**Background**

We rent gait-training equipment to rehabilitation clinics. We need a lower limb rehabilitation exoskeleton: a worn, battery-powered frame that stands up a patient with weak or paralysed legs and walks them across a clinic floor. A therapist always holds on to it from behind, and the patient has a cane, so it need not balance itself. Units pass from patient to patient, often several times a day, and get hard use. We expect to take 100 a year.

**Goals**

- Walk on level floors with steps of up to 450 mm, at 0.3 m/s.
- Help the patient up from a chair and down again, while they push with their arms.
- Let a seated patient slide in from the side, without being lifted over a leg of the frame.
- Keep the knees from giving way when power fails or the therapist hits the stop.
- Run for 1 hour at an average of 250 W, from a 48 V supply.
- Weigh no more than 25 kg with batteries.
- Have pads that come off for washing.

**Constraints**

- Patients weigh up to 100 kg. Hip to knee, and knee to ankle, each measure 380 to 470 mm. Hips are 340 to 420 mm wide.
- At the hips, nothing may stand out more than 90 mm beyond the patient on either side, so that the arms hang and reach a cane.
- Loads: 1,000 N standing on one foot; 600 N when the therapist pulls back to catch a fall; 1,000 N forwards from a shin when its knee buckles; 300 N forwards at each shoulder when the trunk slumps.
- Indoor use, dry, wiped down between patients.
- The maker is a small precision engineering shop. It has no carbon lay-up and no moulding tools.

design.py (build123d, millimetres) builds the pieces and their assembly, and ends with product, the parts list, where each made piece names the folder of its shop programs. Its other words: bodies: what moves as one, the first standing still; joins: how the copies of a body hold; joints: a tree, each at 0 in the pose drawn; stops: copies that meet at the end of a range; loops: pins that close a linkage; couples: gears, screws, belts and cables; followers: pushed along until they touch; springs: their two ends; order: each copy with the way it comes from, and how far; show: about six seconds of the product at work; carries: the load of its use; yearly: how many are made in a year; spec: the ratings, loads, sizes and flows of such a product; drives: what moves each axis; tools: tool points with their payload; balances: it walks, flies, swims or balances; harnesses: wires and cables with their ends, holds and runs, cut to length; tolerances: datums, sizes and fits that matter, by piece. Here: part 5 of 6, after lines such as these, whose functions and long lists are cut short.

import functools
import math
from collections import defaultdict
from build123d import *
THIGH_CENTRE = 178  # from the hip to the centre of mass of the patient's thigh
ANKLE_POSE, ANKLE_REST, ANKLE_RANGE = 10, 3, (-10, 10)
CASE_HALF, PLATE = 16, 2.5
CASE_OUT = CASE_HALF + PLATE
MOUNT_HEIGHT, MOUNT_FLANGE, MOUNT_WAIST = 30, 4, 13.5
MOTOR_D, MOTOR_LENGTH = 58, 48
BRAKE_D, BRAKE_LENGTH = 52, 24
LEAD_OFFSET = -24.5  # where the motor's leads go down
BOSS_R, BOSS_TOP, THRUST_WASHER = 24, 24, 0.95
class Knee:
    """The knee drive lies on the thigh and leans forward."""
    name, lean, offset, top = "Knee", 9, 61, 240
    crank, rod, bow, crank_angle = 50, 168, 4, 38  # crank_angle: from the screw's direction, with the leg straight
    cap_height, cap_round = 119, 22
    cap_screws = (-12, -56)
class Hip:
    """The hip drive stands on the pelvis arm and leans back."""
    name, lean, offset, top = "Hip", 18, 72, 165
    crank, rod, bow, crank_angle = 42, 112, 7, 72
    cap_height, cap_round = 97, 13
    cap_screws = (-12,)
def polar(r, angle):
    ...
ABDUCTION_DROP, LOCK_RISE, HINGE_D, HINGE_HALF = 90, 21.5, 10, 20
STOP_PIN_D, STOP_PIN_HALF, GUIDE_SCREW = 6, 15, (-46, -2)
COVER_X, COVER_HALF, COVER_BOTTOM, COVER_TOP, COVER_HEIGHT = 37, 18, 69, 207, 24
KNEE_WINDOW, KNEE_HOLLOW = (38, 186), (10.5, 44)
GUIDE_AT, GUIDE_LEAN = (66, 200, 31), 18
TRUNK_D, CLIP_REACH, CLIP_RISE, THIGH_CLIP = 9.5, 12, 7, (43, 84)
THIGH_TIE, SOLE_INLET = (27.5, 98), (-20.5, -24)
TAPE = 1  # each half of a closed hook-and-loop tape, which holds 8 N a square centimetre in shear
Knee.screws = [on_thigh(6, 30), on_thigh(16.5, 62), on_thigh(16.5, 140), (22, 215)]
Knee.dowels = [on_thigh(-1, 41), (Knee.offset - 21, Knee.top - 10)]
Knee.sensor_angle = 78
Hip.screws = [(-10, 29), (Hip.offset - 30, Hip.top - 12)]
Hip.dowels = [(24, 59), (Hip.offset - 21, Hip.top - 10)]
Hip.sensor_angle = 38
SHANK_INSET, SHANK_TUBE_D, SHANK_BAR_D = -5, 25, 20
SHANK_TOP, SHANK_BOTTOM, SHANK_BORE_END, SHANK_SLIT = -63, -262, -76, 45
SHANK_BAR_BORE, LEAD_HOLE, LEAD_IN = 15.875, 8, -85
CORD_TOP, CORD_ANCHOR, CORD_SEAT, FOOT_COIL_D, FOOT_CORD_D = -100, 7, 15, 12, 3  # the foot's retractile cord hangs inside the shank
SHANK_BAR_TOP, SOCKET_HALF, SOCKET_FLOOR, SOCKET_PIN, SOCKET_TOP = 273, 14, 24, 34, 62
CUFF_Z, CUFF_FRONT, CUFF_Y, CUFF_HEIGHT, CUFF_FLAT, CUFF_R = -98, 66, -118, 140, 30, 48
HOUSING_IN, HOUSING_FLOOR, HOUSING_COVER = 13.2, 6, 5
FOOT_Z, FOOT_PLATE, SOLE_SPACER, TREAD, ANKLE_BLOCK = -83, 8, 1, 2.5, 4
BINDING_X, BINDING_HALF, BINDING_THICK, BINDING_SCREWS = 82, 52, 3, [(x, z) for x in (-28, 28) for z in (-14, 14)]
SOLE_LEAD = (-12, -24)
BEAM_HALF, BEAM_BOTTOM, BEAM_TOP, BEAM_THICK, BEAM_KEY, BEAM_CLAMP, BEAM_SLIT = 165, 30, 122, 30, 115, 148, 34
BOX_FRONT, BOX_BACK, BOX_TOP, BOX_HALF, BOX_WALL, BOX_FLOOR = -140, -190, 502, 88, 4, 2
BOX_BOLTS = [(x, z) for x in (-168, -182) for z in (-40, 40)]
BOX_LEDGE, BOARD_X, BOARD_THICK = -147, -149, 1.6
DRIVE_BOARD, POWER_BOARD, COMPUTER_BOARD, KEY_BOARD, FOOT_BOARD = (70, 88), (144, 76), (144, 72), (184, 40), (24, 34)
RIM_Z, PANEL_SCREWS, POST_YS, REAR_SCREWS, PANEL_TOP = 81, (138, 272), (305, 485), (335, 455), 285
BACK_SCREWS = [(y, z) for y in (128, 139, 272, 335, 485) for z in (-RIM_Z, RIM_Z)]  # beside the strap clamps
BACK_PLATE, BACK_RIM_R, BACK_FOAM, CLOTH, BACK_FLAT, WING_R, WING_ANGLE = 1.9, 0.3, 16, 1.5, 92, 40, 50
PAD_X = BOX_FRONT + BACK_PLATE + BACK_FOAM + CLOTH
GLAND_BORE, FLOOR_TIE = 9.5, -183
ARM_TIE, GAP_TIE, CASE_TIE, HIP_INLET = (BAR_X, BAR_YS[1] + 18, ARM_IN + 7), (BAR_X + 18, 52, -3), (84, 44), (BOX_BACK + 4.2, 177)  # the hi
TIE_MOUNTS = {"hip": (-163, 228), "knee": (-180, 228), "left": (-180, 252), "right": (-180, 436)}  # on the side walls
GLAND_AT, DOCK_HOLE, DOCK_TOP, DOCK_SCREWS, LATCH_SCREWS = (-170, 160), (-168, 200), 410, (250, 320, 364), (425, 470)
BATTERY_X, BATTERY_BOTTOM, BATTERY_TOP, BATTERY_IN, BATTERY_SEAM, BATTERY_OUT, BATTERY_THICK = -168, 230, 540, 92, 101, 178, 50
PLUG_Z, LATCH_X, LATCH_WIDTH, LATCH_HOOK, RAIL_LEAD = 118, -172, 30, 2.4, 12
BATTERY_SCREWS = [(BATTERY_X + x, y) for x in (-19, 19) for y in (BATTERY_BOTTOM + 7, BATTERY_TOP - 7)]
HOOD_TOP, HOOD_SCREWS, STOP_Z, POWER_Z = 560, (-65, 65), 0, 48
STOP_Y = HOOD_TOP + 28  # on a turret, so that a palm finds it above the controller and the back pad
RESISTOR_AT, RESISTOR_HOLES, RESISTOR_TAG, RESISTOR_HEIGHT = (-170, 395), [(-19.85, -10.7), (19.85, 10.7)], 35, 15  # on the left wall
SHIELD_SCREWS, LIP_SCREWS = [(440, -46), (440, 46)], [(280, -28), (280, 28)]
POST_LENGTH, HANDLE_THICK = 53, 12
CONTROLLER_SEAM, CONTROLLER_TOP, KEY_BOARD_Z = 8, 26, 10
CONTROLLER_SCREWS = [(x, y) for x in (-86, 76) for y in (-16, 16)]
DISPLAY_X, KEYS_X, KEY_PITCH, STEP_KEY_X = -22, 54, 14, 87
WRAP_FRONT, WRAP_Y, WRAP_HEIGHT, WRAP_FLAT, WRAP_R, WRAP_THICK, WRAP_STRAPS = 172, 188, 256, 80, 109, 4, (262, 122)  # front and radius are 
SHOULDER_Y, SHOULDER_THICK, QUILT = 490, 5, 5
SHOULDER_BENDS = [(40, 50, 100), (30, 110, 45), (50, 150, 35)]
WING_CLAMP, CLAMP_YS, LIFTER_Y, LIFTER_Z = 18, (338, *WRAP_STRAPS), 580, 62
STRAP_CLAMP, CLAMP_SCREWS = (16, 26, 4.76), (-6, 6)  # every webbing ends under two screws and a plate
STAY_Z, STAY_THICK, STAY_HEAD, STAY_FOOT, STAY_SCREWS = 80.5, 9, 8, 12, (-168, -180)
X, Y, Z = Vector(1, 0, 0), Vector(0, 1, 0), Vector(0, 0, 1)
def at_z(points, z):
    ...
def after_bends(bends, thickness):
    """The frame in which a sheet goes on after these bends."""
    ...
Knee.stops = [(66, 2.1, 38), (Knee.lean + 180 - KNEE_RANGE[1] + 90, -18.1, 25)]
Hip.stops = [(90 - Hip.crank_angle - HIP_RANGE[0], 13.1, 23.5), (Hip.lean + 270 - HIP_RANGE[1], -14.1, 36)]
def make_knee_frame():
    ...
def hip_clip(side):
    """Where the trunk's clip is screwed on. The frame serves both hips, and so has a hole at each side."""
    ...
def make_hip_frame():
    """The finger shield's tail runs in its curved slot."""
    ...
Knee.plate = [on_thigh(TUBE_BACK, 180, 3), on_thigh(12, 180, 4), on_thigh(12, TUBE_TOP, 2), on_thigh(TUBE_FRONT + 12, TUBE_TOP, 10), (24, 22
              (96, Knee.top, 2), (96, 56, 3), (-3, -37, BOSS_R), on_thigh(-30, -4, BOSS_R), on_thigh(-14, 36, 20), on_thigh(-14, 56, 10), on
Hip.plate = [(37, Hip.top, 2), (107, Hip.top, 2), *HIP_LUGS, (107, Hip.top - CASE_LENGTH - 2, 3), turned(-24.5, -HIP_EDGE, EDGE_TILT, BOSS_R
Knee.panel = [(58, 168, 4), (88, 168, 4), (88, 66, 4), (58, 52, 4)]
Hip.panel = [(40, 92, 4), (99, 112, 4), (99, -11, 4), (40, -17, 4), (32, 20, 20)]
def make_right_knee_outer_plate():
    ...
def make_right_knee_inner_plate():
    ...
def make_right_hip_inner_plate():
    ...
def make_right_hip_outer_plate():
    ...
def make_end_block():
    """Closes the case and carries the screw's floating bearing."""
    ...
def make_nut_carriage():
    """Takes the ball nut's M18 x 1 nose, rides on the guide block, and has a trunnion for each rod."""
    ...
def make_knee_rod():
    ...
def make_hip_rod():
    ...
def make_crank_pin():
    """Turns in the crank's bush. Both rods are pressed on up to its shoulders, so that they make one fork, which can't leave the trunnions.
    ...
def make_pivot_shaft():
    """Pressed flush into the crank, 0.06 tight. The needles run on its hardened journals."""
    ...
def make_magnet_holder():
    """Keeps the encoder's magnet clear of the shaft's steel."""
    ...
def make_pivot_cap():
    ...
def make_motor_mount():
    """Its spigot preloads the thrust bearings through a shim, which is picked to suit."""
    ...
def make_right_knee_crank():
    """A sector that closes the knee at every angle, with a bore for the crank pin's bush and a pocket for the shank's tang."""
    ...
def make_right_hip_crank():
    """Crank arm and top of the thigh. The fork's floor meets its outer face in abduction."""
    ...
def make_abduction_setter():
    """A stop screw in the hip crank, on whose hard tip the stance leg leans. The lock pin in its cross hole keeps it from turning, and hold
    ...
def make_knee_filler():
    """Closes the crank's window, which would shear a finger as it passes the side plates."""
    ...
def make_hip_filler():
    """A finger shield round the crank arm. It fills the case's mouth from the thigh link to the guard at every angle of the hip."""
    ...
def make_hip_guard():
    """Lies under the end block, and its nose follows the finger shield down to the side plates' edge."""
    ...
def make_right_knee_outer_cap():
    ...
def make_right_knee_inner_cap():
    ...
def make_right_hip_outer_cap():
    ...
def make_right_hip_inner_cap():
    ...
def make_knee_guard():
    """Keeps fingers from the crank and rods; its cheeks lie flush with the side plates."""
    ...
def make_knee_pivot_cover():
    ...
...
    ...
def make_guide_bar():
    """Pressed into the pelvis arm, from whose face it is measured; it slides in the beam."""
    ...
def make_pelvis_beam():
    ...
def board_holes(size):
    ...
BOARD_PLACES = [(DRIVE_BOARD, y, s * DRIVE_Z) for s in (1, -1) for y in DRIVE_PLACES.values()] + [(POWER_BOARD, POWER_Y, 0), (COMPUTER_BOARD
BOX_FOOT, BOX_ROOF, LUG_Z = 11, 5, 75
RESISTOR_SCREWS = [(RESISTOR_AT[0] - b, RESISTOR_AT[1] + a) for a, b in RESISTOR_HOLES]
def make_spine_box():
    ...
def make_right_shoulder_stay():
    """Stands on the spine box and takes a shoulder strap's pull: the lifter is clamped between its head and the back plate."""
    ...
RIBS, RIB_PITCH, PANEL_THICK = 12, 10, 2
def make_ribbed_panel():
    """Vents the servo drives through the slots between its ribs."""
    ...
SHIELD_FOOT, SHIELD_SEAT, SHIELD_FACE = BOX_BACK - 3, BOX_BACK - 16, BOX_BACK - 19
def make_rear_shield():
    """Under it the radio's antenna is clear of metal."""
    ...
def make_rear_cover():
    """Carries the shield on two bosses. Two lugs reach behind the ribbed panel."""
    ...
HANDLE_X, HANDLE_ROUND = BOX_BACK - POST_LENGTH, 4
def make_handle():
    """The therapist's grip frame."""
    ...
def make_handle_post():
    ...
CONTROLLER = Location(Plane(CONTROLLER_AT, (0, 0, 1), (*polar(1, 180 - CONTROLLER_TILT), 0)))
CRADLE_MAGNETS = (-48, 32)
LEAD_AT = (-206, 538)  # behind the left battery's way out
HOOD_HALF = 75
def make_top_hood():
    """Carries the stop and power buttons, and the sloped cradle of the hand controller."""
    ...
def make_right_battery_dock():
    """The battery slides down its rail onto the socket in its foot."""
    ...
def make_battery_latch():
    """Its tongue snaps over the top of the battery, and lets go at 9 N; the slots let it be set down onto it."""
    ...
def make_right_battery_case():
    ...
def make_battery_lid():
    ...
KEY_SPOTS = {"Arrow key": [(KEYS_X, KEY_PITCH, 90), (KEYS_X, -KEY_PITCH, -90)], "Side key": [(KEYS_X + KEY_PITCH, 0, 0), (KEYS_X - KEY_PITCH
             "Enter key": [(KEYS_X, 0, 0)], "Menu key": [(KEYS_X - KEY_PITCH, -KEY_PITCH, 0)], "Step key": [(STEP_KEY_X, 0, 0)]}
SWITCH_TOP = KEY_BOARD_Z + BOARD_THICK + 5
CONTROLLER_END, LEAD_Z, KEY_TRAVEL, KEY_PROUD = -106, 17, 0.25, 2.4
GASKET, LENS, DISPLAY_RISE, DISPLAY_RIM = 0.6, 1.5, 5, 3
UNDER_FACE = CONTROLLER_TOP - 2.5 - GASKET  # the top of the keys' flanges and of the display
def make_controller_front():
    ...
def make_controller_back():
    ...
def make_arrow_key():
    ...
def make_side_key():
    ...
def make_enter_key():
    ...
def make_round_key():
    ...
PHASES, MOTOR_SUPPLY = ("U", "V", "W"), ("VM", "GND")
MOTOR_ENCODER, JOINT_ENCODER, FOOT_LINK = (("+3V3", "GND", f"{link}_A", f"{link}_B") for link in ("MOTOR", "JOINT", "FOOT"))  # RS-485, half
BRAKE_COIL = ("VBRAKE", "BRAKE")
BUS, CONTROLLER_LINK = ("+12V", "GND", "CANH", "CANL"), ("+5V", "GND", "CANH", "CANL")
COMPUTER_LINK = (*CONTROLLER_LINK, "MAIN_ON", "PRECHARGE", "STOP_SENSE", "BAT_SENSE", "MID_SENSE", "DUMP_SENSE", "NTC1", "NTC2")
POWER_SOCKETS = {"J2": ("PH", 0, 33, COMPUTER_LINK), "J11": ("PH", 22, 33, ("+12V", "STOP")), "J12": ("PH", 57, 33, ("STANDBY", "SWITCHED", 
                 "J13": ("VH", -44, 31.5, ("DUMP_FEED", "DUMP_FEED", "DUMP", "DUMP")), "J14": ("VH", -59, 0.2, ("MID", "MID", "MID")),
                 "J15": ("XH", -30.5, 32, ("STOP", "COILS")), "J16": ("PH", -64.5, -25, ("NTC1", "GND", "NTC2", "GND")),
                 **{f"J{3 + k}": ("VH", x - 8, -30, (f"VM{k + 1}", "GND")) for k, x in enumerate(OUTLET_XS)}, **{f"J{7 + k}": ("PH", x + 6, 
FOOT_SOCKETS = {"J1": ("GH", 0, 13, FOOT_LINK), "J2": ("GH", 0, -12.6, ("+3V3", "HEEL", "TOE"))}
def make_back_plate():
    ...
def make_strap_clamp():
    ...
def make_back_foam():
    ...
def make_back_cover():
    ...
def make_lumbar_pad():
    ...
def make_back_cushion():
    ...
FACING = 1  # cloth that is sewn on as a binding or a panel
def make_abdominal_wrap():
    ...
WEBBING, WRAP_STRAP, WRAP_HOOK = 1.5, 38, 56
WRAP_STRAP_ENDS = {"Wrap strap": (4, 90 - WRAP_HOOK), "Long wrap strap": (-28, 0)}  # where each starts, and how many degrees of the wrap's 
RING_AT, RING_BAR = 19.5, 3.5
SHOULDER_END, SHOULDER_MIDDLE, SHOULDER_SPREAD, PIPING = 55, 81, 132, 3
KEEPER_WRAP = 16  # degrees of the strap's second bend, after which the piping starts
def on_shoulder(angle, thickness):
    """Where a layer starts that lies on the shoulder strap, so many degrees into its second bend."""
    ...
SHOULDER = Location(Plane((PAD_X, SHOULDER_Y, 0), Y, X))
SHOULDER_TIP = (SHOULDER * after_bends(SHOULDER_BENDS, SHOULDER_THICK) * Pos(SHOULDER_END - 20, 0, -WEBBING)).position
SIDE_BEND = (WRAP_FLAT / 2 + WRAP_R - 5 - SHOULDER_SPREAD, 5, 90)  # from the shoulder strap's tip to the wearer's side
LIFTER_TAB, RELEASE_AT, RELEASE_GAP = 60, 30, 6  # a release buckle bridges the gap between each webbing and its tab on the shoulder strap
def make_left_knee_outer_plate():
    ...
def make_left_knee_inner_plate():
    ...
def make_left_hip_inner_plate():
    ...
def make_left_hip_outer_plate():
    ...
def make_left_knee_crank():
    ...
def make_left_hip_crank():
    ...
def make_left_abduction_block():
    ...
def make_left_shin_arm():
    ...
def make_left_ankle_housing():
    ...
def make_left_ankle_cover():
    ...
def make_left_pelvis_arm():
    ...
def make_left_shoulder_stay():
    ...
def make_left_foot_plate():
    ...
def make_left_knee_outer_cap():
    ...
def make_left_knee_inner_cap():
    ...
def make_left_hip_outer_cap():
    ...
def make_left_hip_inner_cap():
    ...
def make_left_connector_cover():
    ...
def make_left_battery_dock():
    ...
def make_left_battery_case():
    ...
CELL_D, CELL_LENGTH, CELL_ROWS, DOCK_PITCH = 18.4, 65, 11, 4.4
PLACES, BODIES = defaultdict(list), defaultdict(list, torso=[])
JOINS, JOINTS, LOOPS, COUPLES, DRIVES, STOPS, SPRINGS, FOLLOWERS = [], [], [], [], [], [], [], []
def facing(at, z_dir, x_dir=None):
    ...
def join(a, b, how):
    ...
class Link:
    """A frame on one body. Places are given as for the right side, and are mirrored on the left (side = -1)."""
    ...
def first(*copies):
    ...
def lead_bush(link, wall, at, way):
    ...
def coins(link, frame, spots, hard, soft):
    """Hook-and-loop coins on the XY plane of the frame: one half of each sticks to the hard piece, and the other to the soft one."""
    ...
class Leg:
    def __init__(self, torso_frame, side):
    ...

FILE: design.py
def torso_frame():
    """The left sole lies flat on the floor, and the robot faces -y."""
    sole = Leg(Location(), -1).sole.frame
    return facing((-sole.position.Z, -sole.position.X, ANKLE_BLOCK + FOOT_PLATE + SOLE_SPACER + TREAD), -X, -Y) * sole.inverse()


TORSO = Link(torso_frame(), "torso")
LEGS = [Leg(TORSO.frame, side) for side in (1, -1)]
BUTTONS = [("Stop button", "J11", STOP_Y, STOP_Z), ("Power button", "J12", HOOD_TOP, POWER_Z)]


def fit_spine():
    t = TORSO
    steps = [first(t.copy("Pelvis beam")), t.step(t.copy("Spine box"), Y, 30), t.screws("Cap", "M6x20", [(x, BEAM_TOP + BOX_FOOT, z) for x, z in BOX_BOLTS], Y)]
    for leg in LEGS:
        leg.named["mounts"] = {name: leg.torso.copy("Tie mount", facing((*TIE_MOUNTS[name], BOX_HALF - BOX_WALL), -Z, Y)) for name in ("hip", "knee", leg.torso.hand)}
        JOINS.extend([m, "Spine box-1", "glue"] for m in leg.named["mounts"].values())
        steps += [leg.torso.step(leg.named["mounts"].values(), -X - Z, 50), lead_bush(leg.torso, "Spine box-1", (*HIP_INLET, BOX_HALF), Z)]
        leg.named["hip inlet"] = steps[-1]["put"][0]
    LEGS[0].named["mounts"]["floor"] = mount = t.copy("Tie mount", facing((FLOOR_TIE, BEAM_TOP + BOX_FOOT, 0), Y, Z))
    join(mount, "Spine box-1", "glue")
    steps += [t.step(mount, Y - X, 30)]
    names = {DRIVE_BOARD: "Servo board", POWER_BOARD: "Power board", COMPUTER_BOARD: "Computer board"}
    posts = [(y + b, z + a) for size, y, z in BOARD_PLACES for a, b in board_holes(size)]
    steps += [t.step([t.copy("Board spacer", facing((BOX_LEDGE, *p), -X)) for p in posts], -X, 60), t.step([t.copy(names[size], facing((BOARD_X, y, z), -X, Z)) for size, y, z in BOARD_PLACES], -X, 60),
              t.screws("Button", "M3x10", [(BOARD_X - BOARD_THICK, *p) for p in posts], -X)]
    wall = BOX_WALL - BOX_HALF
    steps += [t.step(t.copy("Braking resistor", facing((*RESISTOR_AT, wall), Z, Y)), -X, 45),
              {"put": t.screws("Cap", "M3x5", at_z(RESISTOR_SCREWS, wall + 2), Z)["put"], "path": [[45 * c for c in t.way(v)] for v in (Z, -X)]}]
    cut_out = t.copy("Thermal cut-out", facing((*RESISTOR_AT, wall + RESISTOR_HEIGHT), Z, Y))
    join(cut_out, "Braking resistor-1", "glue")  # with heat-conducting epoxy
    steps += [t.step(cut_out, -X, 45)]
    hood = t.copy("Top hood")
    buttons = [t.copy(name, facing((BATTERY_X, y, z), Y)) for name, _, y, z in BUTTONS]
    nuts = [t.copy("Switch nut", facing((BATTERY_X, y - 3, z), -Y)) for _, _, y, z in BUTTONS]
    magnets = [t.copy("Cradle magnet", CONTROLLER * Pos(x, 0, -3)) for x in CRADLE_MAGNETS]
    JOINS.extend([m, hood, "glue"] for m in magnets)
    steps += [{"group": "hood", "steps": [first(hood), t.step(buttons, Y, 40), t.step(nuts, -Y, 100), t.step(magnets, Plane(CONTROLLER).z_dir, 10)]}, t.step("@hood", Y, 30),
              t.screws("Button", "M4x8", [(BATTERY_X, BOX_TOP + 3, z) for z in HOOD_SCREWS], Y)]
    for side in (leg.torso for leg in LEGS):
        dock = [first(side.copy("Battery dock")), side.step(side.copy("Dock socket", facing((BATTERY_X, BATTERY_BOTTOM, PLUG_Z), Y, X)), Y, 30),
                side.screws("Tapping", "2.9x9.5", [(BATTERY_X, BATTERY_BOTTOM - 3, PLUG_Z + s * 14) for s in (1, -1)], Y)]
        steps += [side.step([side.copy("Cable gland", Pos(*GLAND_AT, BOX_HALF)), side.copy("Grommet", Pos(*DOCK_HOLE, BOX_HALF - BOX_WALL))], Z, 20),
                  *side.group("dock", dock, Z, 30), side.screws("Countersunk", "M4x12", [(BATTERY_X, y, 96) for y in DOCK_SCREWS], Z),
                  side.step(side.copy("Battery latch", Pos(LATCH_X, 0, 0)), Z, 20), side.screws("Countersunk", "M4x8", [(LATCH_X, y, BATTERY_IN - 0.3) for y in LATCH_SCREWS], Z),
                  side.step(side.copy("Shoulder stay"), Y, 30), side.screws("Cap", "M5x20", [(x, BOX_TOP + STAY_FOOT, STAY_Z) for x in STAY_SCREWS], Y)]
    return steps


def close_spine():
    t, posts = TORSO, [(y, s * RIM_Z) for y in POST_YS for s in (1, -1)]
    steps = [t.step(t.copy("Rear cover"), -X, 80), t.step([t.copy("Ribbed panel"), t.copy("Rear shield")], -X, 80),
             t.screws("Tapping", "2.9x9.5", [(BOX_BACK - PANEL_THICK, *p) for p in LIP_SCREWS] + [(SHIELD_SEAT, *p) for p in SHIELD_SCREWS], -X),
             t.screws("Button", "M4x10", [(BOX_BACK - thick, y, s * RIM_Z) for thick, ys in ((PANEL_THICK, PANEL_SCREWS), (3, REAR_SCREWS)) for y in ys for s in (1, -1)], -X),
             t.step([t.copy("Handle post", facing((BOX_BACK, y, z), -X)) for y, z in posts], -X, 60), t.step(t.copy("Handle"), -X, 40),
             t.screws("Cap", "M6x70", [(HANDLE_X - HANDLE_THICK + 7, y, z) for y, z in posts], -X)]
    for k, side in enumerate(leg.torso for leg in LEGS):
        case, cells, lid = side.copy("Battery case"), side.copy("Cell pack", Pos(BATTERY_X, 0, 0)), side.copy("Battery lid", Pos(BATTERY_X, 0, 0))
        JOINS.extend([[cells, lid, "glue"], [lid, f"Battery latch-{k + 1}", "snap"]])  # the glue is foam tape
        steps += side.group("battery", [first(case), side.step(cells, -Z, 90), side.step(lid, -Z, 20), side.screws("Tapping", "2.9x9.5", at_z(BATTERY_SCREWS, BATTERY_IN + 6.5), -Z)], Y, 340)
    return steps


def fit_controller():
    c = Link(TORSO.frame * CONTROLLER, "torso")
    front, back, panel, display = c.copy("Controller front"), c.copy("Controller back"), c.copy("Key board", Pos(0, 0, KEY_BOARD_Z)), c.copy("Display", Pos(DISPLAY_X, 0, KEY_BOARD_Z + BOARD_THICK))
    spots = [(name, *spot) for name, some in KEY_SPOTS.items() for spot in some]
    keys, switches, plungers = [], [], []
    for k, (name, x, y, angle) in enumerate(spots):
        pressed = Link(c.frame, f"key {k + 1}")
        keys += [pressed.copy(name, Pos(x, y, SWITCH_TOP) * Rot(0, 0, angle))]
        switches += [c.copy("Key switch", Pos(x, y, KEY_BOARD_Z + BOARD_THICK))]
        plungers += [pressed.copy("Key plunger", Pos(x, y, SWITCH_TOP - 2.75))]
        join(keys[-1], plungers[-1], "glue")
        c.joint("key", "slide", pressed, (x, y, SWITCH_TOP - 2), -Z, (0, KEY_TRAVEL), holds_by=[plungers[-1], switches[-1]])["name"] = pressed.body
    magnets = [c.copy("Cradle magnet", Pos(x, 0, 0)) for x in CRADLE_MAGNETS]
    lead = [TORSO.copy("Coiled lead"), c.copy("Strain relief", facing((CONTROLLER_END, 0, LEAD_Z), -X)), TORSO.copy("Strain relief", facing((*LEAD_AT, -HOOD_HALF), -Z))]
    JOINS.extend([[p, panel, "solder"] for p in (display, *switches)] + [[m, back, "glue"] for m in magnets] + [[m, f"Cradle magnet-{k + 1}", "magnet"] for k, m in enumerate(magnets)])
    JOINS.extend([[lead[1], front, "snap"], [lead[2], "Top hood-1", "snap"]])
    levels = {"frame": KEY_BOARD_Z + BOARD_THICK, "gasket": UNDER_FACE + GASKET / 2, "lens": CONTROLLER_TOP - LENS / 2}
    frame, gasket, lens = (c.copy(f"Display {name}", Pos(DISPLAY_X, 0, z)) for name, z in levels.items())
    JOINS.extend([a, b, "glue"] for a, b in ((frame, panel), (display, frame), (gasket, front), (lens, front)))  # the glue is foam tape
    steps = [first(front), c.step(lens, Z, 10), c.step([gasket, *keys], -Z, 30), {"group": "key board", "steps": [first(panel), c.step(frame, Z, 20), c.step([display, *switches, *plungers], Z, 20)]},
             c.step("@key board", -Z, 30), c.step(lead, -X, 120), c.step(back, -Z, 20),
             c.screws("Tapping", "2.9x13", at_z(CONTROLLER_SCREWS, 6), -Z), c.step(magnets, -Z, 10)]
    return [{"group": "controller", "steps": steps}, {"put": ["@controller"], "path": [[v * 8 for v in c.way(-X)], [v * 300 for v in c.way(Z)]]}]

def fit_soft_goods():
    t = TORSO

    def on_back(name, x, y=0):
        return t.copy(name, facing((x, y, 0), X, -Z))

    plate, foam, cover = on_back("Back plate", BOX_FRONT), on_back("Back foam", BOX_FRONT + BACK_PLATE), on_back("Back cover", PAD_X - CLOTH)
    lumbar, flap = on_back("Lumbar pad", PAD_X + QUILT / 2, 62), t.copy("Seat flap", facing((PAD_X, -12, 0), X, -Y))
    wrap = t.copy("Abdominal wrap", facing((WRAP_FRONT - 2 * TAPE, WRAP_Y, 0), -X, Z))
    grips = coins(t, facing((BOX_FRONT + BACK_PLATE, 0, 0), X, -Z), [(s * x, y) for s in (1, -1) for x, y in ((80, 40), (80, 220), (80, 395), (72, 535))], plate, foam)
    JOINS.extend([[cover, foam, "glue"], [lumbar, cover, "sew"], [flap, cover, "sew"]])
    cushions = [t.copy("Back cushion", facing((PAD_X + QUILT / 2, 290, s * 48), X, -Z)) for s in (1, -1)]
    cushions += [on_back("Back yoke", PAD_X + FACING / 2, 566)]
    wings = {s: facing((BOX_FRONT, 0, 0), X, s * Z) * after_bends([(BACK_FLAT, WING_R, WING_ANGLE)], BACK_PLATE) for s in (1, -1)}
    cushions += [t.copy("Wing pad", wing * Pos(16, -s * 76, PAD_X - BOX_FRONT + QUILT / 2)) for s, wing in wings.items()]
    bindings = [t.copy(f"{edge} wrap binding", facing((WRAP_FRONT - 2 * TAPE + FACING, WRAP_Y, 0), -X, Z)) for edge in ("Upper", "Lower")]
    bindings += [t.copy("Wrap stay", Pos(WRAP_FRONT - WRAP_R - 55, WRAP_Y + 9, s * (WRAP_FLAT / 2 + WRAP_R - 2 * TAPE + FACING / 2))) for s in (1, -1)]
    JOINS.extend([[c, cover, "sew"] for c in cushions] + [[b, wrap, "sew"] for b in bindings])
    webbing, tapes, later = [], [], []
    chest = SHOULDER * after_bends(SHOULDER_BENDS[:2], SHOULDER_THICK) * facing((25, 0, 0), -Z, Y)
    clasp = t.copy("Chest buckle", chest * Pos(0, 0, WEBBING))
    for s, hand in ((1, "Right"), (-1, "Left")):
        straps, rings, loops = [], [], []
        for y, name in zip(WRAP_STRAPS, ("Long wrap strap" if s > 0 else "Wrap strap", "Wrap strap")):
            start, free = WRAP_STRAP_ENDS[name]
            place = facing((WRAP_FRONT + WEBBING, y, 0), -X, s * Z) * after_bends([(WRAP_FLAT / 2, WRAP_R, free)], WEBBING) * Pos(-WRAP_FLAT / 2, 0, 0)
            straps += [t.copy(name, place)]
            tapes += [t.copy("Wrap loop tape", facing((WRAP_FRONT - TAPE, y, 0), -X, s * Z)), t.copy("Wrap hook tape", place * Pos(0, 0, WEBBING))]
            JOINS.extend([[tapes[-2], wrap, "sew"], [tapes[-1], straps[-1], "sew"]])
            rings += [t.copy("D-ring", place * facing((start + RING_AT, 0, -1.5), -Z, -X))]
            loops += [t.copy("Ring loop", place * Pos(start + RING_AT - RING_BAR / 2, 0, -3 - WEBBING))]
        tip = SHOULDER_TIP + Z * s * SHOULDER_SPREAD
        front, over_pad = facing(tip, -X, s * Z), on_shoulder(0, WEBBING)
        under_arm = front * after_bends([SIDE_BEND], WEBBING)
        shoulder, side = t.copy(f"{hand} shoulder strap", SHOULDER), t.copy(f"{hand} side webbing", under_arm)
        tabs = [t.copy("Side tab", front), t.copy("Lifter tab", over_pad * Pos(4 - LIFTER_TAB / 2, s * LIFTER_Z, WEBBING / 2))]
        releases = [t.copy("Release buckle", under_arm * facing((RELEASE_AT, 0, 0), -Z, X)),
                    t.copy("Release buckle", over_pad * facing((4 - LIFTER_TAB - RELEASE_GAP / 2, s * LIFTER_Z, 0), -Z, X))]
        buckle, half = t.copy("Ladder buckle", facing(tip, X, Z)), t.copy("Chest strap", chest * Pos(s * 42, 0, WEBBING / 2))
        wing = wings[s]
        clamps = [t.copy("Strap clamp", wing * Pos(WING_CLAMP, -s * y, -WEBBING - STRAP_CLAMP[2] / 2)) for y in CLAMP_YS]
        heads = [(wing * Pos(WING_CLAMP, c - s * y, BACK_PLATE)).position for y in CLAMP_YS for c in CLAMP_SCREWS]
        lifter = t.copy("Lifter", facing((BOX_FRONT - WEBBING, LIFTER_Y, s * LIFTER_Z), X, Y))
        trim = [t.copy("Strap keeper", on_shoulder(2.5, FACING) * Pos(0, s * SHOULDER_MIDDLE, 0)), t.copy(f"{hand} shoulder piping", on_shoulder(KEEPER_WRAP, PIPING)),
                t.copy("Ladder buckle", on_shoulder(0, WEBBING) * facing((-14, s * LIFTER_Z, 0), -Z, X))]
        JOINS.extend([a, b, "sew"] for a, b in zip(trim, (shoulder, shoulder, tabs[1])))
        JOINS.extend([a, b, "sew"] for a, b in [*zip(rings, loops), *zip(loops, straps), (shoulder, cover), *zip(tabs, (shoulder, shoulder)),
                                                (buckle, tabs[0]), *zip(releases, tabs), *zip(releases, (side, lifter)), (half, shoulder), (clasp, half)])
        webbing += [t.step([*straps, side], s * Z, 170), t.step(clamps, -Plane(wing).z_dir, 15), t.screws("Button", "M4x8", heads, Plane(wing).z_dir), t.step(lifter, Y, 40),
                    t.screws("Button", "M4x10", [(BOX_FRONT + BACK_PLATE, LIFTER_Y, s * LIFTER_Z + c) for c in CLAMP_SCREWS], X)]
        later += [t.step(shoulder, s * Z, 180), t.step(tabs[0], s * Z, 60), t.step([*rings, buckle], X, 20), *(t.step(loop, -Plane(TORSO.frame.inverse() * place).z_dir, 20) for loop, place in zip(loops, PLACES["Ring loop"][-2:])),
                  t.step(tabs[1], X + Y, 20), t.step([half, *trim[1:]], X + Y, 20), t.step(trim[0], X + Y, 20), t.step(releases[0], s * Z, 20), t.step(releases[1], Y, 20)]
    return [t.step(plate, X, 30), t.screws("Button", "M5x10", [(BOX_FRONT + BACK_PLATE, y, z) for y, z in BACK_SCREWS], X), *webbing, t.step(grips, X, 10),
            {"group": "back pad", "steps": [first(foam), t.step(cover, X, 60), t.step([lumbar, flap, *cushions], X, 80)]}, t.step("@back pad", -Y, 700),
            {"group": "wrap", "steps": [first(wrap), t.step(bindings, X, 210), t.step(tapes, X, 130)]}, t.step("@wrap", Y, 560), *later, t.step(clasp, X + Y, 20)]


ORDER = fit_spine() + fit_controller() + fit_soft_goods() + [step for leg in LEGS for step in leg.fit("Pelvis beam-1")]
WIRED_AFTER = ORDER[-1]["put"][0]
ORDER += [step for leg in LEGS for step in leg.close()] + close_spine()


# Rails: BAT, 50.4 V from the two packs in series and 58.8 V when they are full, fused at 15 A. VM, the same behind the main relay, and fused at 8 A for each servo board:
#        5 A rated and 10 A peak in a motor's phases, 0.13 A in a brake. Above 61 V the power board's chopper puts the braking resistor, on J13, across VM: 5 A, 310 W for seconds.
#        +12V, 1 A, for the servo boards and relay coils, and +5V, 0.6 A, for computer and controller, both from the power board behind the power button. +3V3 from each board's own regulator.
# The resistor has its own 2 A slow fuse, and a thermal cut-out, on J15, that drops the relays; the computer watches the chopper on DUMP_SENSE, and keeps them off.
# The computer reads each pack's voltage (J14 is their middle) and thermistor (J16). If one pack opens, a diode bridges it, and the other keeps computer, display and drives alive.
# Each motor, its encoder and its joint's encoder: J2 and J3 of its own servo board; the hip's through its own lead, the knee's through that leg's trunk and three plugs on the thigh.
# Encoders and foot board talk RS-485 on twisted pairs, which are screened wherever they lie beside motor phases; the screens go to GND at the servo board.
# Knee brake and foot board: J3 of the knee's servo board, the same way. Sole sensor: J2 of the foot board. Hand controller: J2 of the computer board, by the coiled lead.
# Stop button: J11 of the power board, in the 12 V of both relay coils and of the servo boards: bridges and brake switches open at once, the brakes fall in, and VM is cut.

COLOURS = {"U": "black", "V": "black", "W": "black", "GND": "black",  # phases are numbered
           "VM": "red", "+12V": "orange", "STOP>+12V": "orange", "+5V": "red", "+3V3": "red", "VBRAKE": "orange", "CANH": "yellow", "CANL": "green"}
AMPS = {"U": 5, "V": 5, "W": 5, "VBRAKE": 0.13, "BRAKE": 0.13, "+5V": 0.3, "STOP>+12V": 0.12, "+3V3": 0.03}
LOOM_X = BOX_BACK + 14  # the level at which the looms run over the boards


def wires(nets, start, end, size, start_pin=1, end_pin=1, amps=None):
    gauge, kind = size.split()
    return [[net, f"{start}.{start_pin + k}", f"{end}.{end_pin + k}", f"{gauge} {COLOURS.get(net, 'white')} {kind}", amps or AMPS.get(net, 0.01)] for k, net in enumerate(nets)]


SENSOR_CABLE, KNEE_CABLE, CORD_TAIL = ("2x2x0.08 screened twisted pair robot cable", 2.6), ("4x2x0.08 screened twisted pair robot cable", 3.8), ("2x2x0.08 twisted pair robot cable", FOOT_CORD_D)


def cable(kind, nets, start, end, start_pin=1, end_pin=1):
    return {"kind": kind[0], "d": kind[1], "from": start, "to": end,
            "cores": [[net, str(start_pin + k), str(end_pin + k), COLOURS.get(net, "white"), AMPS.get(net, 0.01)] for k, net in enumerate(nets)]}


def on_board(name, ref, label=None):
    return {"board": name, "ref": ref, **({"keyed": f"label {label}"} if label else {})}


def threaded(end):
    """The housing goes on after the wires are threaded."""
    return end | {"fitted_in_place": True}


def end_on(link, copy, by, at, out, row, **more):
    return {"on": copy, "by": by, "at": link.point(*at), "out": link.way(out), "row": link.way(row), **more}


def hold(link, at, along, **how):
    return {"at": link.point(*at), "along": link.way(along), **how}


def wall_tie(leg, name, across):
    """A bundle of this size, tied to a mount on the spine box's wall."""
    return hold(leg.torso, (*TIE_MOUNTS[name], BOX_HALF - BOX_WALL - 3.7 - across / 2), Y, tie=leg.named["mounts"][name])


def braided(*via):
    return {"via": list(via), "cover": "braid"}


def sleeved(*via):
    return {"via": list(via), "cover": "sleeve"}


def twisted(*via):
    return {"via": list(via), "cover": "twisted"}


def motor_lead(drive, case, named):
    return end_on(case, named["motor"], "lead", (drive.offset + (LEAD_OFFSET if drive is Knee else -LEAD_OFFSET), drive.top + MOUNT_HEIGHT, 0), -Y, Z, pitch=0.6)


def encoder_plug(drive, case, named):
    return end_on(case, named["encoder"], "JST SH 4", (*polar(15, drive.sensor_angle), BOSS_TOP + 1.7), (*polar(1, drive.sensor_angle), 0), (*polar(1, drive.sensor_angle + 90), 0))


THIGH_PLUGS = {"power": ("MR30", (COVER_X - 9, 150, CASE_OUT + 2.9)), "signals": ("Micro-Fit 2x3", (COVER_X - 5.5, 122, CASE_OUT + 3.5)),
               "sensors": ("Micro-Fit 2x4", (COVER_X + 7, 122, CASE_OUT + 3.5))}


def thigh_plugs(leg, out, names=THIGH_PLUGS, trunk=None):
    """The plugs under the connector cover, at which the leg parts from the trunk."""
    return {name: threaded(end_on(leg.thigh, leg.named["knee"]["plate"], by, at, out, X, **({"mates": f"{trunk}.{name}"} if trunk else {}))) for name, (by, at) in THIGH_PLUGS.items() if name in names}


def servo_plugs(leg, joint):
    name = f"Servo board-{2 * LEGS.index(leg) + (1 if joint == 'hip' else 2)}"
    return {use: on_board(name, ref, f"{leg.torso.hand} {joint}") for use, ref in (("drive", "J2"), ("feedback", "J3"))}


def hip_lead(leg):
    """It is made up on the bench with its drive, plugs and grommet included, so that a hip is tested and changed as a module."""
    torso, pelvis, case, named, mounts, later = leg.torso, leg.pelvis, leg.hip_case, leg.named["hip"], leg.named["mounts"], {"after": WIRED_AFTER}
    x, y, z = ARM_TIE
    return {"name": f"{torso.hand.title()} hip", "after": mounts["arm"],
            "ends": {**{use: plug | later for use, plug in servo_plugs(leg, "hip").items()}, "motor": motor_lead(Hip, case, named), "encoder": encoder_plug(Hip, case, named)},
            "holds": {"case": hold(case, (*CASE_TIE, CASE_OUT + 5.1), (*polar(1, 10), 0), tie=mounts["case"]), "arm": hold(pelvis, (x, y + 6.9, z), -Z, tie=mounts["arm"]),
                      "gap": hold(pelvis, Vector(GAP_TIE) + X * 5.1, Y, tie=mounts["gap"]),
                      "inlet": hold(torso, (*HIP_INLET, BOX_HALF - 2), -Z, by=leg.named["hip inlet"], **later), "wall": wall_tie(leg, "hip", 5.8) | later},
            "runs": [["motor", 60, case.point(Hip.offset + 36, Hip.top + 9, 0), "arm"],
                     ["encoder", 85, "case", 88, pelvis.point(-132, 18, -17), "gap", 102, pelvis.point(-154, 82, -4), pelvis.point(-153, 112, -5), "arm"],
                     braided("arm", 125, torso.point(-192, 158, 140), "inlet"), ["inlet", 75, torso.point(-178, 190, 68), "wall"],
                     ["wall", 80, torso.point(LOOM_X, 256, 58), "drive"], ["wall", 120, torso.point(LOOM_X + 8, 275, 60), "feedback"]],
            "wires": wires(PHASES, "drive", "motor", "AWG18 PTFE"),
            "cables": [cable(SENSOR_CABLE, MOTOR_ENCODER, "feedback", "motor", 1, 4), cable(SENSOR_CABLE, JOINT_ENCODER, "feedback", "encoder", 5)]}


def trunk(leg, k):
    """From the knee's servo board, through the gland and along the top of the pelvis arm, over the hip and round the loop to the thigh."""
    torso, pelvis, case, block, thigh, named = leg.torso, leg.pelvis, leg.hip_case, leg.block, leg.thigh, leg.named
    sleeve, clip, ledge = Vector(*polar(16, 90 + GUIDE_LEAN)), hip_clip(1).offset(CLIP_RISE), ARM_LEDGE.offset(3.7 + TRUNK_D / 2)
    loop = [pelvis.point(18, 62, -26), pelvis.point(52, 8, -22), block.point(42, 24, -13), block.point(33, -17, GUIDE_SCREW[1]), block.point(40, -62, 18), thigh.point(*sleeve + GUIDE_AT), thigh.point(*-sleeve + GUIDE_AT),
            *(thigh.point(x, y, 30) for x, y in ((100, 115), (122, 45), (112, 5), (84, -8), (56, 8), (44, 45)))]
    return {"name": f"{torso.hand.title()} trunk", "after": WIRED_AFTER,
            "ends": {**{use: threaded(plug) for use, plug in servo_plugs(leg, "knee").items()}, **thigh_plugs(leg, -Y)},
            "holds": {"fan": hold(torso, (*GLAND_AT, 60), Z), "gland": hold(torso, (*GLAND_AT, BOX_HALF + 8), Z, by=f"Cable gland-{k + 1}"),
                      "ledge": hold(case, ledge.origin + Z, -ledge.x_dir, tie=named["mounts"]["ledge"]), "hip clip": hold(case, clip.origin + Z * CLIP_REACH, -clip.x_dir, by=named["clips"][0]),
                      "thigh clip": hold(thigh, (*THIGH_CLIP, CASE_OUT + CLIP_RISE), Y, by=named["clips"][1])},
            "runs": [["drive", 42, "fan"], ["feedback", 90, "fan"], braided("fan", 36, "gland"),
                     braided("gland", 170, torso.point(-166, 166, 158), pelvis.point(-149, 124, -26), "ledge", 100, case.point(60, 104, 26), "hip clip", 760, *loop, "thigh clip"),
                     ["thigh clip", 65, thigh.point(30, 116, CASE_OUT + 11), "power"], ["thigh clip", 34, "signals"], ["thigh clip", 31, "sensors"]],
            "wires": wires(PHASES, "drive", "power", "AWG16 silicone") + wires(BRAKE_COIL, "feedback", "signals", "AWG28 PTFE", 13, 5),
            "cables": [cable(SENSOR_CABLE, MOTOR_ENCODER, "feedback", "signals"), cable(KNEE_CABLE, (*JOINT_ENCODER, *FOOT_LINK), "feedback", "sensors", 5)]}


def thigh_harness(leg):
    """From the plugs to the knee's motor and brake."""
    thigh, case, named = leg.thigh, leg.knee_case, leg.named["knee"]
    hand, way_up, rear = thigh.hand.title(), Knee.offset + LEAD_OFFSET, Knee.top + MOUNT_HEIGHT + MOTOR_LENGTH
    return {"name": f"{hand} thigh", "after": WIRED_AFTER,
            "ends": {**thigh_plugs(leg, Y, ("power", "signals"), f"{hand} trunk"), "motor": motor_lead(Knee, case, named),
                     "brake": end_on(case, named["brake"], "lead", (Knee.offset - BRAKE_D / 2, rear + 14, 0), (-1, -1, 0), Z, pitch=0.9)},
            "holds": {"window": hold(thigh, (*KNEE_WINDOW, CASE_HALF), Y - Z), "head": hold(case, (way_up, Knee.top + 6, 0), Y)},
            "runs": [["power", 32, "window"], ["signals", 65, "window"], sleeved("window", 75, case.point(way_up - 8, Knee.top - 34, 0), case.point(way_up, Knee.top - 15, 0), "head"), ["head", 25, "motor"],
                     ["head", 100, case.point(Knee.offset - 31.5, Knee.top + MOUNT_HEIGHT, 0), "brake"]],
            "wires": wires(PHASES, "power", "motor", "AWG18 PTFE") + wires(BRAKE_COIL, "signals", "brake", "AWG28 PTFE", 5), "cables": [cable(SENSOR_CABLE, MOTOR_ENCODER, "signals", "motor", 1, 4)]}


def knee_harness(leg):
    """From its plug to the knee's encoder, and over the knee to the foot's cord, whose upper tail this run is: it is threaded before its contacts go into the plug."""
    thigh, shank, named, hand = leg.thigh, leg.shank, leg.named, leg.thigh.hand.title()
    return {"name": f"{hand} knee", "after": WIRED_AFTER,
            "ends": {**thigh_plugs(leg, Y, ("sensors",), f"{hand} trunk"), "encoder": threaded(encoder_plug(Knee, leg.knee_case, named["knee"])),
                     "foot": end_on(shank, named["upper anchor"], "lead", (3, CORD_TOP + CORD_ANCHOR, SHANK_INSET), (-1, 1, 0), Z, pitch=0.7)},
            "holds": {"plate": hold(thigh, (*THIGH_TIE, CASE_OUT + 5.4), Y, tie=named["mounts"]["thigh"]),
                      "upper tie": hold(shank, (-SHANK_TUBE_D / 2 - 1.8, SHANK_TOP - 3, SHANK_INSET), Y, tie=named["shank tube"])},
            "runs": [["sensors", 84, thigh.point(38, 150, CASE_OUT + 13), thigh.point(27, 126, CASE_OUT + 15), "plate", 92, "encoder"],
                     sleeved("plate", 205, thigh.point(12, 40, BOSS_TOP + 10), thigh.point(0, 0, BOSS_TOP + 10), shank.point(-14, -45, 22), "upper tie", 38, shank.point(-11, LEAD_IN, SHANK_INSET), "foot")],
            "cables": [cable(SENSOR_CABLE, JOINT_ENCODER, "sensors", "encoder"), cable(CORD_TAIL, FOOT_LINK, "sensors", "foot", 5)]}


def foot_lead(leg):
    """The cord's lower tail, through the ankle lever to the foot board."""
    return board_lead(f"{leg.torso.hand.title()} foot", end_on(leg.lower, leg.named["lower anchor"], "lead", (-5, SOCKET_PIN + 2.5, 0), -Y, Z, pitch=0.7),
                      threaded(on_board(leg.named["foot board"], "J1")), FOOT_LINK, "AWG28 silicone", 68, leg.lever.point(*LEAD_MOUTH), leg.foot.point(-28, 9, 6))


def sole_lead(leg):
    under = -ANKLE_BLOCK - FOOT_PLATE
    return {"name": f"{leg.torso.hand.title()} sole", "after": WIRED_AFTER,
            "ends": {"board": threaded(on_board(leg.named["foot board"], "J2")), "sensor": end_on(leg.sole, leg.named["sole sensor"], "lead", (SOLE_LEAD[0], under, SOLE_LEAD[1]), Y, X, pitch=0.8)},
            "holds": {"inlet": hold(leg.foot, (SOLE_INLET[0] - 1.9, SOLE_INLET[1], -HOUSING_IN - 3), Z, by="glue", on=leg.named["sole inlet"])},
            "runs": [sleeved("sensor", 84, leg.foot.point(-18, -40, -23), "inlet", 33, leg.foot.point(-29, -22, 4), "board")], "wires": wires(FOOT_SOCKETS["J2"][3], "board", "sensor", "AWG30 silicone")}


def battery_harness():
    """The two packs stand in series. They meet in a crimped splice, and only a tap goes on to J14 and its 10 A fuse. Each dock is soldered to its leads before it is screwed on."""
    right, other = (leg.torso for leg in LEGS)
    ends = {side.hand: end_on(side, f"Dock socket-{k + 1}", "solder", (BATTERY_X, BATTERY_BOTTOM - 15, PLUG_Z), -Y, Z, pitch=DOCK_PITCH) for k, side in enumerate((right, other))}
    ends |= {"inlet": on_board("Power board-1", "J1"), "middle": on_board("Power board-1", "J14", "packs' middle"), "thermistors": on_board("Power board-1", "J16", "thermistors"),
             "link": hold(other, (LOOM_X - 7, 342, 58), Y, by="splice")}
    return {"name": "Batteries", "after": "@hood", "ends": ends,
            "holds": {"fork": hold(other, (LOOM_X - 7, 215, 62), Y), "wall": wall_tie(LEGS[1], "left", 8.4), "fan": hold(other, (LOOM_X - 7, 315, 66), Y),
                      "floor": hold(right, (FLOOR_TIE, BEAM_TOP + BOX_FOOT + 6.8, 0), -Z, tie=LEGS[0].named["mounts"]["floor"])},
            "runs": [["right", 168, right.point(*DOCK_HOLE, BOX_HALF), right.point(FLOOR_TIE, 172, 50), "floor", 112, "fork"],
                     ["left", 105, other.point(*DOCK_HOLE, BOX_HALF), other.point(LOOM_X - 5, 188, 64), "fork"],
                     ["fork", 46, "wall", 70, other.point(LOOM_X - 4, 272, 68), "fan"], ["fan", 48, "inlet"], ["fan", 29, "link"], ["link", 36, "middle"], ["fan", 40, "thermistors"]],
            "wires": [["BAT", "right.1", "inlet.2", "AWG16 red silicone", 8], ["MID", "right.4", "link", "AWG16 blue silicone", 8],
                      ["MID", "left.1", "link", "AWG16 blue silicone", 8], ["MID", "link", "middle.3", "AWG16 blue silicone", 8], ["GND", "left.4", "inlet.1", "AWG16 black silicone", 8],
                      *wires(("NTC1", "GND"), "right", "thermistors", "AWG26 silicone", 2), *wires(("NTC2", "GND"), "left", "thermistors", "AWG26 silicone", 2, 3)]}


def board_lead(name, start, end, nets, size, *via, amps=None):
    return {"name": name, "after": WIRED_AFTER, "ends": {"a": start, "b": end}, "runs": [twisted("a", *via, "b")], "wires": wires(nets, "a", "b", size, amps=amps)}


def drive_leads(leg, k):
    """Supply and bus from the power board to one side's servo boards; the knee's go down the wall together."""
    side, hip, knee = leg.torso, 2 * k + 1, 2 * k + 2

    def plugs(n):
        return [on_board(name, ref, f"drive {n}") for name, ref in (("Power board-1", f"J{2 + n}"), (f"Servo board-{n}", "J1"), ("Power board-1", f"J{6 + n}"), (f"Servo board-{n}", "J4"))]

    def supply(n):
        return f"VM{n}>VM", "GND"

    def bus(n):
        return "STOP>+12V", *BUS[1:], f"ID{n}>ID"

    hand, over = side.hand.title(), side.point(LOOM_X - 6, 285, 45)
    return [board_lead(f"{hand} hip supply", *plugs(hip)[:2], supply(hip), "AWG16 silicone", 85, amps=5), board_lead(f"{hand} hip bus", *plugs(hip)[2:], bus(hip), "AWG26 silicone", 45),
            {"name": f"{hand} knee supply and bus", "after": WIRED_AFTER, "ends": dict(zip(("outlet", "supply", "bus outlet", "bus"), plugs(knee))), "holds": {"wall": wall_tie(leg, "knee", 6.4)},
             "runs": [twisted("outlet", 145, over, "wall", 80, side.point(LOOM_X - 4, 198, 58), "supply"), twisted("bus outlet", 145, over, "wall", 80, side.point(LOOM_X, 210, 62), "bus")],
             "wires": wires(supply(knee), "outlet", "supply", "AWG16 silicone", amps=5) + wires(bus(knee), "bus outlet", "bus", "AWG26 silicone")}]


def button_harness():
    """Soldered to both buttons before the hood goes on."""
    t, lengths = TORSO, {"J11": (90, 218), "J12": (60, 160)}
    return {"name": "Buttons", "after": "Computer board-1", "holds": {"wall": wall_tie(LEGS[0], "right", 3.3)},
            "ends": {**{ref: on_board("Power board-1", ref, name.lower()) for name, ref, _, _ in BUTTONS},
                     **{name: end_on(t, f"{name}-1", "solder", (BATTERY_X, y - 24, z), -Y, Z, pitch=5) for name, _, y, z in BUTTONS}},
            "runs": [twisted(ref, lengths[ref][0], "wall", lengths[ref][1], t.point(BATTERY_X, BOX_TOP - 10, z), name) for name, ref, _, z in BUTTONS],
            "wires": [wire for name, ref, _, _ in BUTTONS for wire in wires(POWER_SOCKETS[ref][3][:2], ref, name, "AWG24 silicone", amps=0.6)]}


def resistor_harness():
    t, (x, y), wall = TORSO, RESISTOR_AT, BOX_WALL - BOX_HALF
    ends = {name: end_on(t, "Braking resistor-1", "solder", (x, y + s * (RESISTOR_TAG - 2), wall + 9.5), Z, X) for name, s in (("upper", 1), ("lower", -1))}
    ends |= {"chopper": on_board("Power board-1", "J13", "braking resistor"), "coils": on_board("Power board-1", "J15", "cut-out"),
             "cut-out": end_on(t, "Thermal cut-out-1", "lead", (x, y + 10, wall + RESISTOR_HEIGHT + 1.85), Y, X, pitch=2.5)}
    return {"name": "Braking resistor", "after": "Thermal cut-out-1", "ends": ends, "runs": [["chopper", 56, "upper"], ["chopper", 60, "lower"], twisted("coils", 65, t.point(x - 4, y + 24, -48), "cut-out")],
            "wires": [["DUMP_FEED", "chopper.2", "upper.1", "AWG16 red silicone", 5], ["DUMP", "chopper.3", "lower.1", "AWG16 blue silicone", 5],
                      *wires(POWER_SOCKETS["J15"][3], "coils", "cut-out", "AWG24 silicone", amps=0.06)]}


def computer_leads():
    t, controller = TORSO, Link(TORSO.frame * CONTROLLER, "torso")
    return [board_lead("Computer", on_board("Power board-1", "J2"), on_board("Computer board-1", "J1"), COMPUTER_LINK, "AWG26 silicone", 55),
            board_lead("Coiled lead, torso end", on_board("Computer board-1", "J2"), end_on(t, "Strain relief-2", "lead", (*LEAD_AT, 4 - HOOD_HALF), Z, X, pitch=1.1), CONTROLLER_LINK, "AWG26 silicone",
                       115, t.point(BATTERY_X, BOX_TOP - 3, -POWER_Z)),
            board_lead("Coiled lead, controller end", on_board("Key board-1", "J1"), end_on(controller, "Strain relief-1", "lead", (CONTROLLER_END + 4, 0, LEAD_Z), X, Y, pitch=1.1), CONTROLLER_LINK,
                       "AWG26 silicone", 28) | {"after": "Coiled lead-1"}]


HARNESSES = [battery_harness(), button_harness(), resistor_harness(), *computer_leads(),
             *(harness for k, leg in enumerate(LEGS) for harness in (*drive_leads(leg, k), hip_lead(leg), trunk(leg, k), thigh_harness(leg), knee_harness(leg), foot_lead(leg), sole_lead(leg)))]


def from_the_torso_out(joints):
    ordered, reached = [], ["torso"]
    for body in reached:
        ordered += [j for j in joints if j["on"] == body]
        reached += [j["moves"] for j in joints if j["on"] == body]
    return ordered


def stride(right, left, seconds):
    """A move to (hip, knee, ankle) of each leg, with flexion counted from upright."""
    move = {}
    for leg, (hip, knee, ankle) in zip(LEGS, (right, left)):
        hand = leg.torso.hand
        move |= {f"{hand} hip": hip - leg.hip_pose, f"{hand} knee": knee - leg.knee_pose, f"{hand} ankle": ankle - ANKLE_POSE}
    return {"move": move, "seconds": seconds}


def carriers(leg):
    """Thigh, shank and foot of a patient of 100 kg, where the swinging leg carries them."""
    k = LEGS.index(leg) + 1
    return [{"on": f"Thigh support-{k}", "at": leg.block.point(0, ABDUCTION_DROP - THIGH_CENTRE, CUFF_Z), "payload_kg": 10},
            {"on": f"Shin shell-{k}", "at": leg.shank.point(0, CUFF_Y - CUFF_HEIGHT / 2, CUFF_Z), "payload_kg": 4.65},
            {"on": f"{leg.torso.hand.title()} foot plate-1", "at": leg.sole.point(BINDING_X, -ANKLE_BLOCK, FOOT_Z), "payload_kg": 1.45}]


def dowel_places(drive, z):
    """Frame and side plates meet on two dowels, whose holes are therefore held close."""
    return {"features": [{"at": [round(v, 2) for v in spot], "position": 0.025} for spot in at_z(drive.dowels, z)]}


TOLERANCES = {f"{drive.name} frame": dowel_places(drive, 0) for drive in (Knee, Hip)}
TOLERANCES |= {f"{hand} {drive.name.lower()} {face} plate": dowel_places(drive, h * d * f * (CASE_OUT - 1))
               for hand, h in (("Right", 1), ("Left", -1)) for drive, d in ((Knee, 1), (Hip, -1)) for face, f in (("outer", 1), ("inner", -1))}


SWING, STRIKE, STANCE, PUSH, SEATED = (30, 68, ANKLE_REST), (26, 6, -5), (5, 8, 9), (-14, 16, 10), (85, 88, ANKLE_REST)


def copies(name, piece):
    return [place * piece for place in PLACES[name]]


if __name__ == "__main__":
    assembly = Compound(children=[
        *copies("Knee frame", make_knee_frame()),  # Knee frame
        *copies("Hip frame", make_hip_frame()),  # Hip frame
        *copies("Ankle lever", make_ankle_lever()),  # Ankle lever
        *copies("Support spacer", make_support_spacer()),  # Support spacer
        *copies("Right knee outer plate", make_right_knee_outer_plate()),  # Right knee outer plate
        *copies("Left knee outer plate", make_left_knee_outer_plate()),  # Left knee outer plate
        *copies("Right knee inner plate", make_right_knee_inner_plate()),  # Right knee inner plate
        *copies("Left knee inner plate", make_left_knee_inner_plate()),  # Left knee inner plate
        *copies("Right hip inner plate", make_right_hip_inner_plate()),  # Right hip inner plate
        *copies("Left hip inner plate", make_left_hip_inner_plate()),  # Left hip inner plate
        *copies("Right hip outer plate", make_right_hip_outer_plate()),  # Right hip outer plate
        *copies("Left hip outer plate", make_left_hip_outer_plate()),  # Left hip outer plate
        *copies("Right knee crank", make_right_knee_crank()),  # Right knee crank
        *copies("Left knee crank", make_left_knee_crank()),  # Left knee crank
        *copies("Right hip crank", make_right_hip_crank()),  # Right hip crank
        *copies("Left hip crank", make_left_hip_crank()),  # Left hip crank
        *copies("Right abduction block", make_right_abduction_block()),  # Right abduction block
        *copies("Left abduction block", make_left_abduction_block()),  # Left abduction block
        *copies("Right shin arm", make_right_shin_arm()),  # Right shin arm
        *copies("Left shin arm", make_left_shin_arm()),  # Left shin arm
        *copies("Right ankle housing", make_right_ankle_housing()),  # Right ankle housing
        *copies("Left ankle housing", make_left_ankle_housing()),  # Left ankle housing
        *copies("Right ankle cover", make_right_ankle_cover()),  # Right ankle cover
        *copies("Left ankle cover", make_left_ankle_cover()),  # Left ankle cover
        *copies("Right pelvis arm", make_right_pelvis_arm()),  # Right pelvis arm
        *copies("Left pelvis arm", make_left_pelvis_arm()),  # Left pelvis arm
        *copies("Right foot plate", make_right_foot_plate()),  # Right foot plate
        *copies("Left foot plate", make_left_foot_plate()),  # Left foot plate
        *copies("End block", make_end_block()),  # End block
        *copies("Motor mount", make_motor_mount()),  # Motor mount
        *copies("Pivot cap", make_pivot_cap()),  # Pivot cap
        *copies("Thigh bar", make_thigh_bar()),  # Thigh bar
        *copies("Shank tube", make_shank_tube()),  # Shank tube
        *copies("Shank collar", make_shank_collar()),  # Shank collar
        *copies("Shank bar", make_shank_bar()),  # Shank bar
        *copies("Guide bar", make_guide_bar()),  # Guide bar
        *copies("Stub washer", make_stub_washer()),  # Stub washer
        *copies("Pelvis beam", make_pelvis_beam()),  # Pelvis beam
        *copies("Spine box", make_spine_box()),  # Spine box
        *copies("Ribbed panel", make_ribbed_panel()),  # Ribbed panel
        *copies("Handle", make_handle()),  # Handle
        *copies("Handle post", make_handle_post()),  # Handle post
        *copies("Back plate", make_back_plate()),  # Back plate
        *copies("Thigh support", make_thigh_support()),  # Thigh support
        *copies("Heel stop", make_heel_stop()),  # Heel stop
        *copies("Nut carriage", make_nut_carriage()),  # Nut carriage
        *copies("Knee rod", make_knee_rod()),  # Knee rod
        *copies("Hip rod", make_hip_rod()),  # Hip rod
        *copies("Pivot shaft", make_pivot_shaft()),  # Pivot shaft
        *copies("Magnet holder", make_magnet_holder()),  # Magnet holder
        *copies("Spring seat", make_spring_seat()),  # Spring seat
        *copies("Spring plunger", make_spring_plunger()),  # Spring plunger
        *copies("Spring plug", make_spring_plug()),  # Spring plug
        *copies("Ankle spring", make_ankle_spring()),  # Ankle spring
        *copies("Toe spring", make_toe_spring()),  # Toe spring
        *copies("Crank pin", make_crank_pin()),  # Crank pin
        *copies("Abduction setter", make_abduction_setter()),  # Abduction setter
        *copies("Knee pivot cover", make_knee_pivot_cover()),  # Knee pivot cover
        *copies("Hip pivot cover", make_hip_pivot_cover()),  # Hip pivot cover
        *copies("Hip guard", make_hip_guard()),  # Hip guard
        *copies("Cable guide", make_cable_guide()),  # Cable guide
        *copies("Rear cover", make_rear_cover()),  # Rear cover
        *copies("Top hood", make_top_hood()),  # Top hood
        *copies("Knee guard", make_knee_guard()),  # Knee guard
        *copies("Knee filler", make_knee_filler()),  # Knee filler
        *copies("Hip filler", make_hip_filler()),  # Hip filler
        *copies("Right knee outer cap", make_right_knee_outer_cap()),  # Right knee outer cap
        *copies("Left knee outer cap", make_left_knee_outer_cap()),  # Left knee outer cap
        *copies("Right knee inner cap", make_right_knee_inner_cap()),  # Right knee inner cap
        *copies("Left knee inner cap", make_left_knee_inner_cap()),  # Left knee inner cap
        *copies("Right hip outer cap", make_right_hip_outer_cap()),  # Right hip outer cap

        *copies("Left hip outer cap", make_left_hip_outer_cap()),  # Left hip outer cap
        *copies("Right hip inner cap", make_right_hip_inner_cap()),  # Right hip inner cap
        *copies("Left hip inner cap", make_left_hip_inner_cap()),  # Left hip inner cap
        *copies("Right connector cover", make_right_connector_cover()),  # Right connector cover
        *copies("Left connector cover", make_left_connector_cover()),  # Left connector cover
        *copies("Right battery dock", make_right_battery_dock()),  # Right battery dock
        *copies("Left battery dock", make_left_battery_dock()),  # Left battery dock
        *copies("Right battery case", make_right_battery_case()),  # Right battery case
        *copies("Left battery case", make_left_battery_case()),  # Left battery case
        *copies("Battery latch", make_battery_latch()),  # Battery latch
        *copies("Battery lid", make_battery_lid()),  # Battery lid
        *copies("Controller front", make_controller_front()),  # Controller front
        *copies("Controller back", make_controller_back()),  # Controller back
        *copies("Arrow key", make_arrow_key()),  # Arrow key
        *copies("Side key", make_side_key()),  # Side key
        *copies("Enter key", make_enter_key()),  # Enter key
        *copies("Menu key", make_round_key()),  # Menu key
        *copies("Step key", make_round_key()),  # Step key
        *copies("Shin shell", make_shin_shell()),  # Shin shell
        *copies("Shoe binding", make_shoe_binding()),  # Shoe binding
        *copies("Shin liner", make_shin_liner()),  # Shin liner
        *copies("Back foam", make_back_foam()),  # Back foam
        *copies("Hip pad", make_hip_pad()),  # Hip pad
        *copies("Thigh strap", make_thigh_strap()),  # Thigh strap
        *copies("Thigh tab", make_thigh_tab()),  # Thigh tab
        *copies("Shin strap", make_shin_strap()),  # Shin strap
        *copies("Thigh pad", make_thigh_pad()),  # Thigh pad
        *copies("Strap clamp", make_strap_clamp()),  # Strap clamp
        *copies("Right shoulder stay", make_right_shoulder_stay()),  # Right shoulder stay
        *copies("Left shoulder stay", make_left_shoulder_stay()),  # Left shoulder stay
        *copies("Rear shield", make_rear_shield()),  # Rear shield
        *copies("Back cover", make_back_cover()),  # Back cover
        *copies("Abdominal wrap", make_abdominal_wrap()),  # Abdominal wrap
        *copies("Lumbar pad", make_lumbar_pad()),  # Lumbar pad
        *copies("Back cushion", make_back_cushion()),  # Back cushion
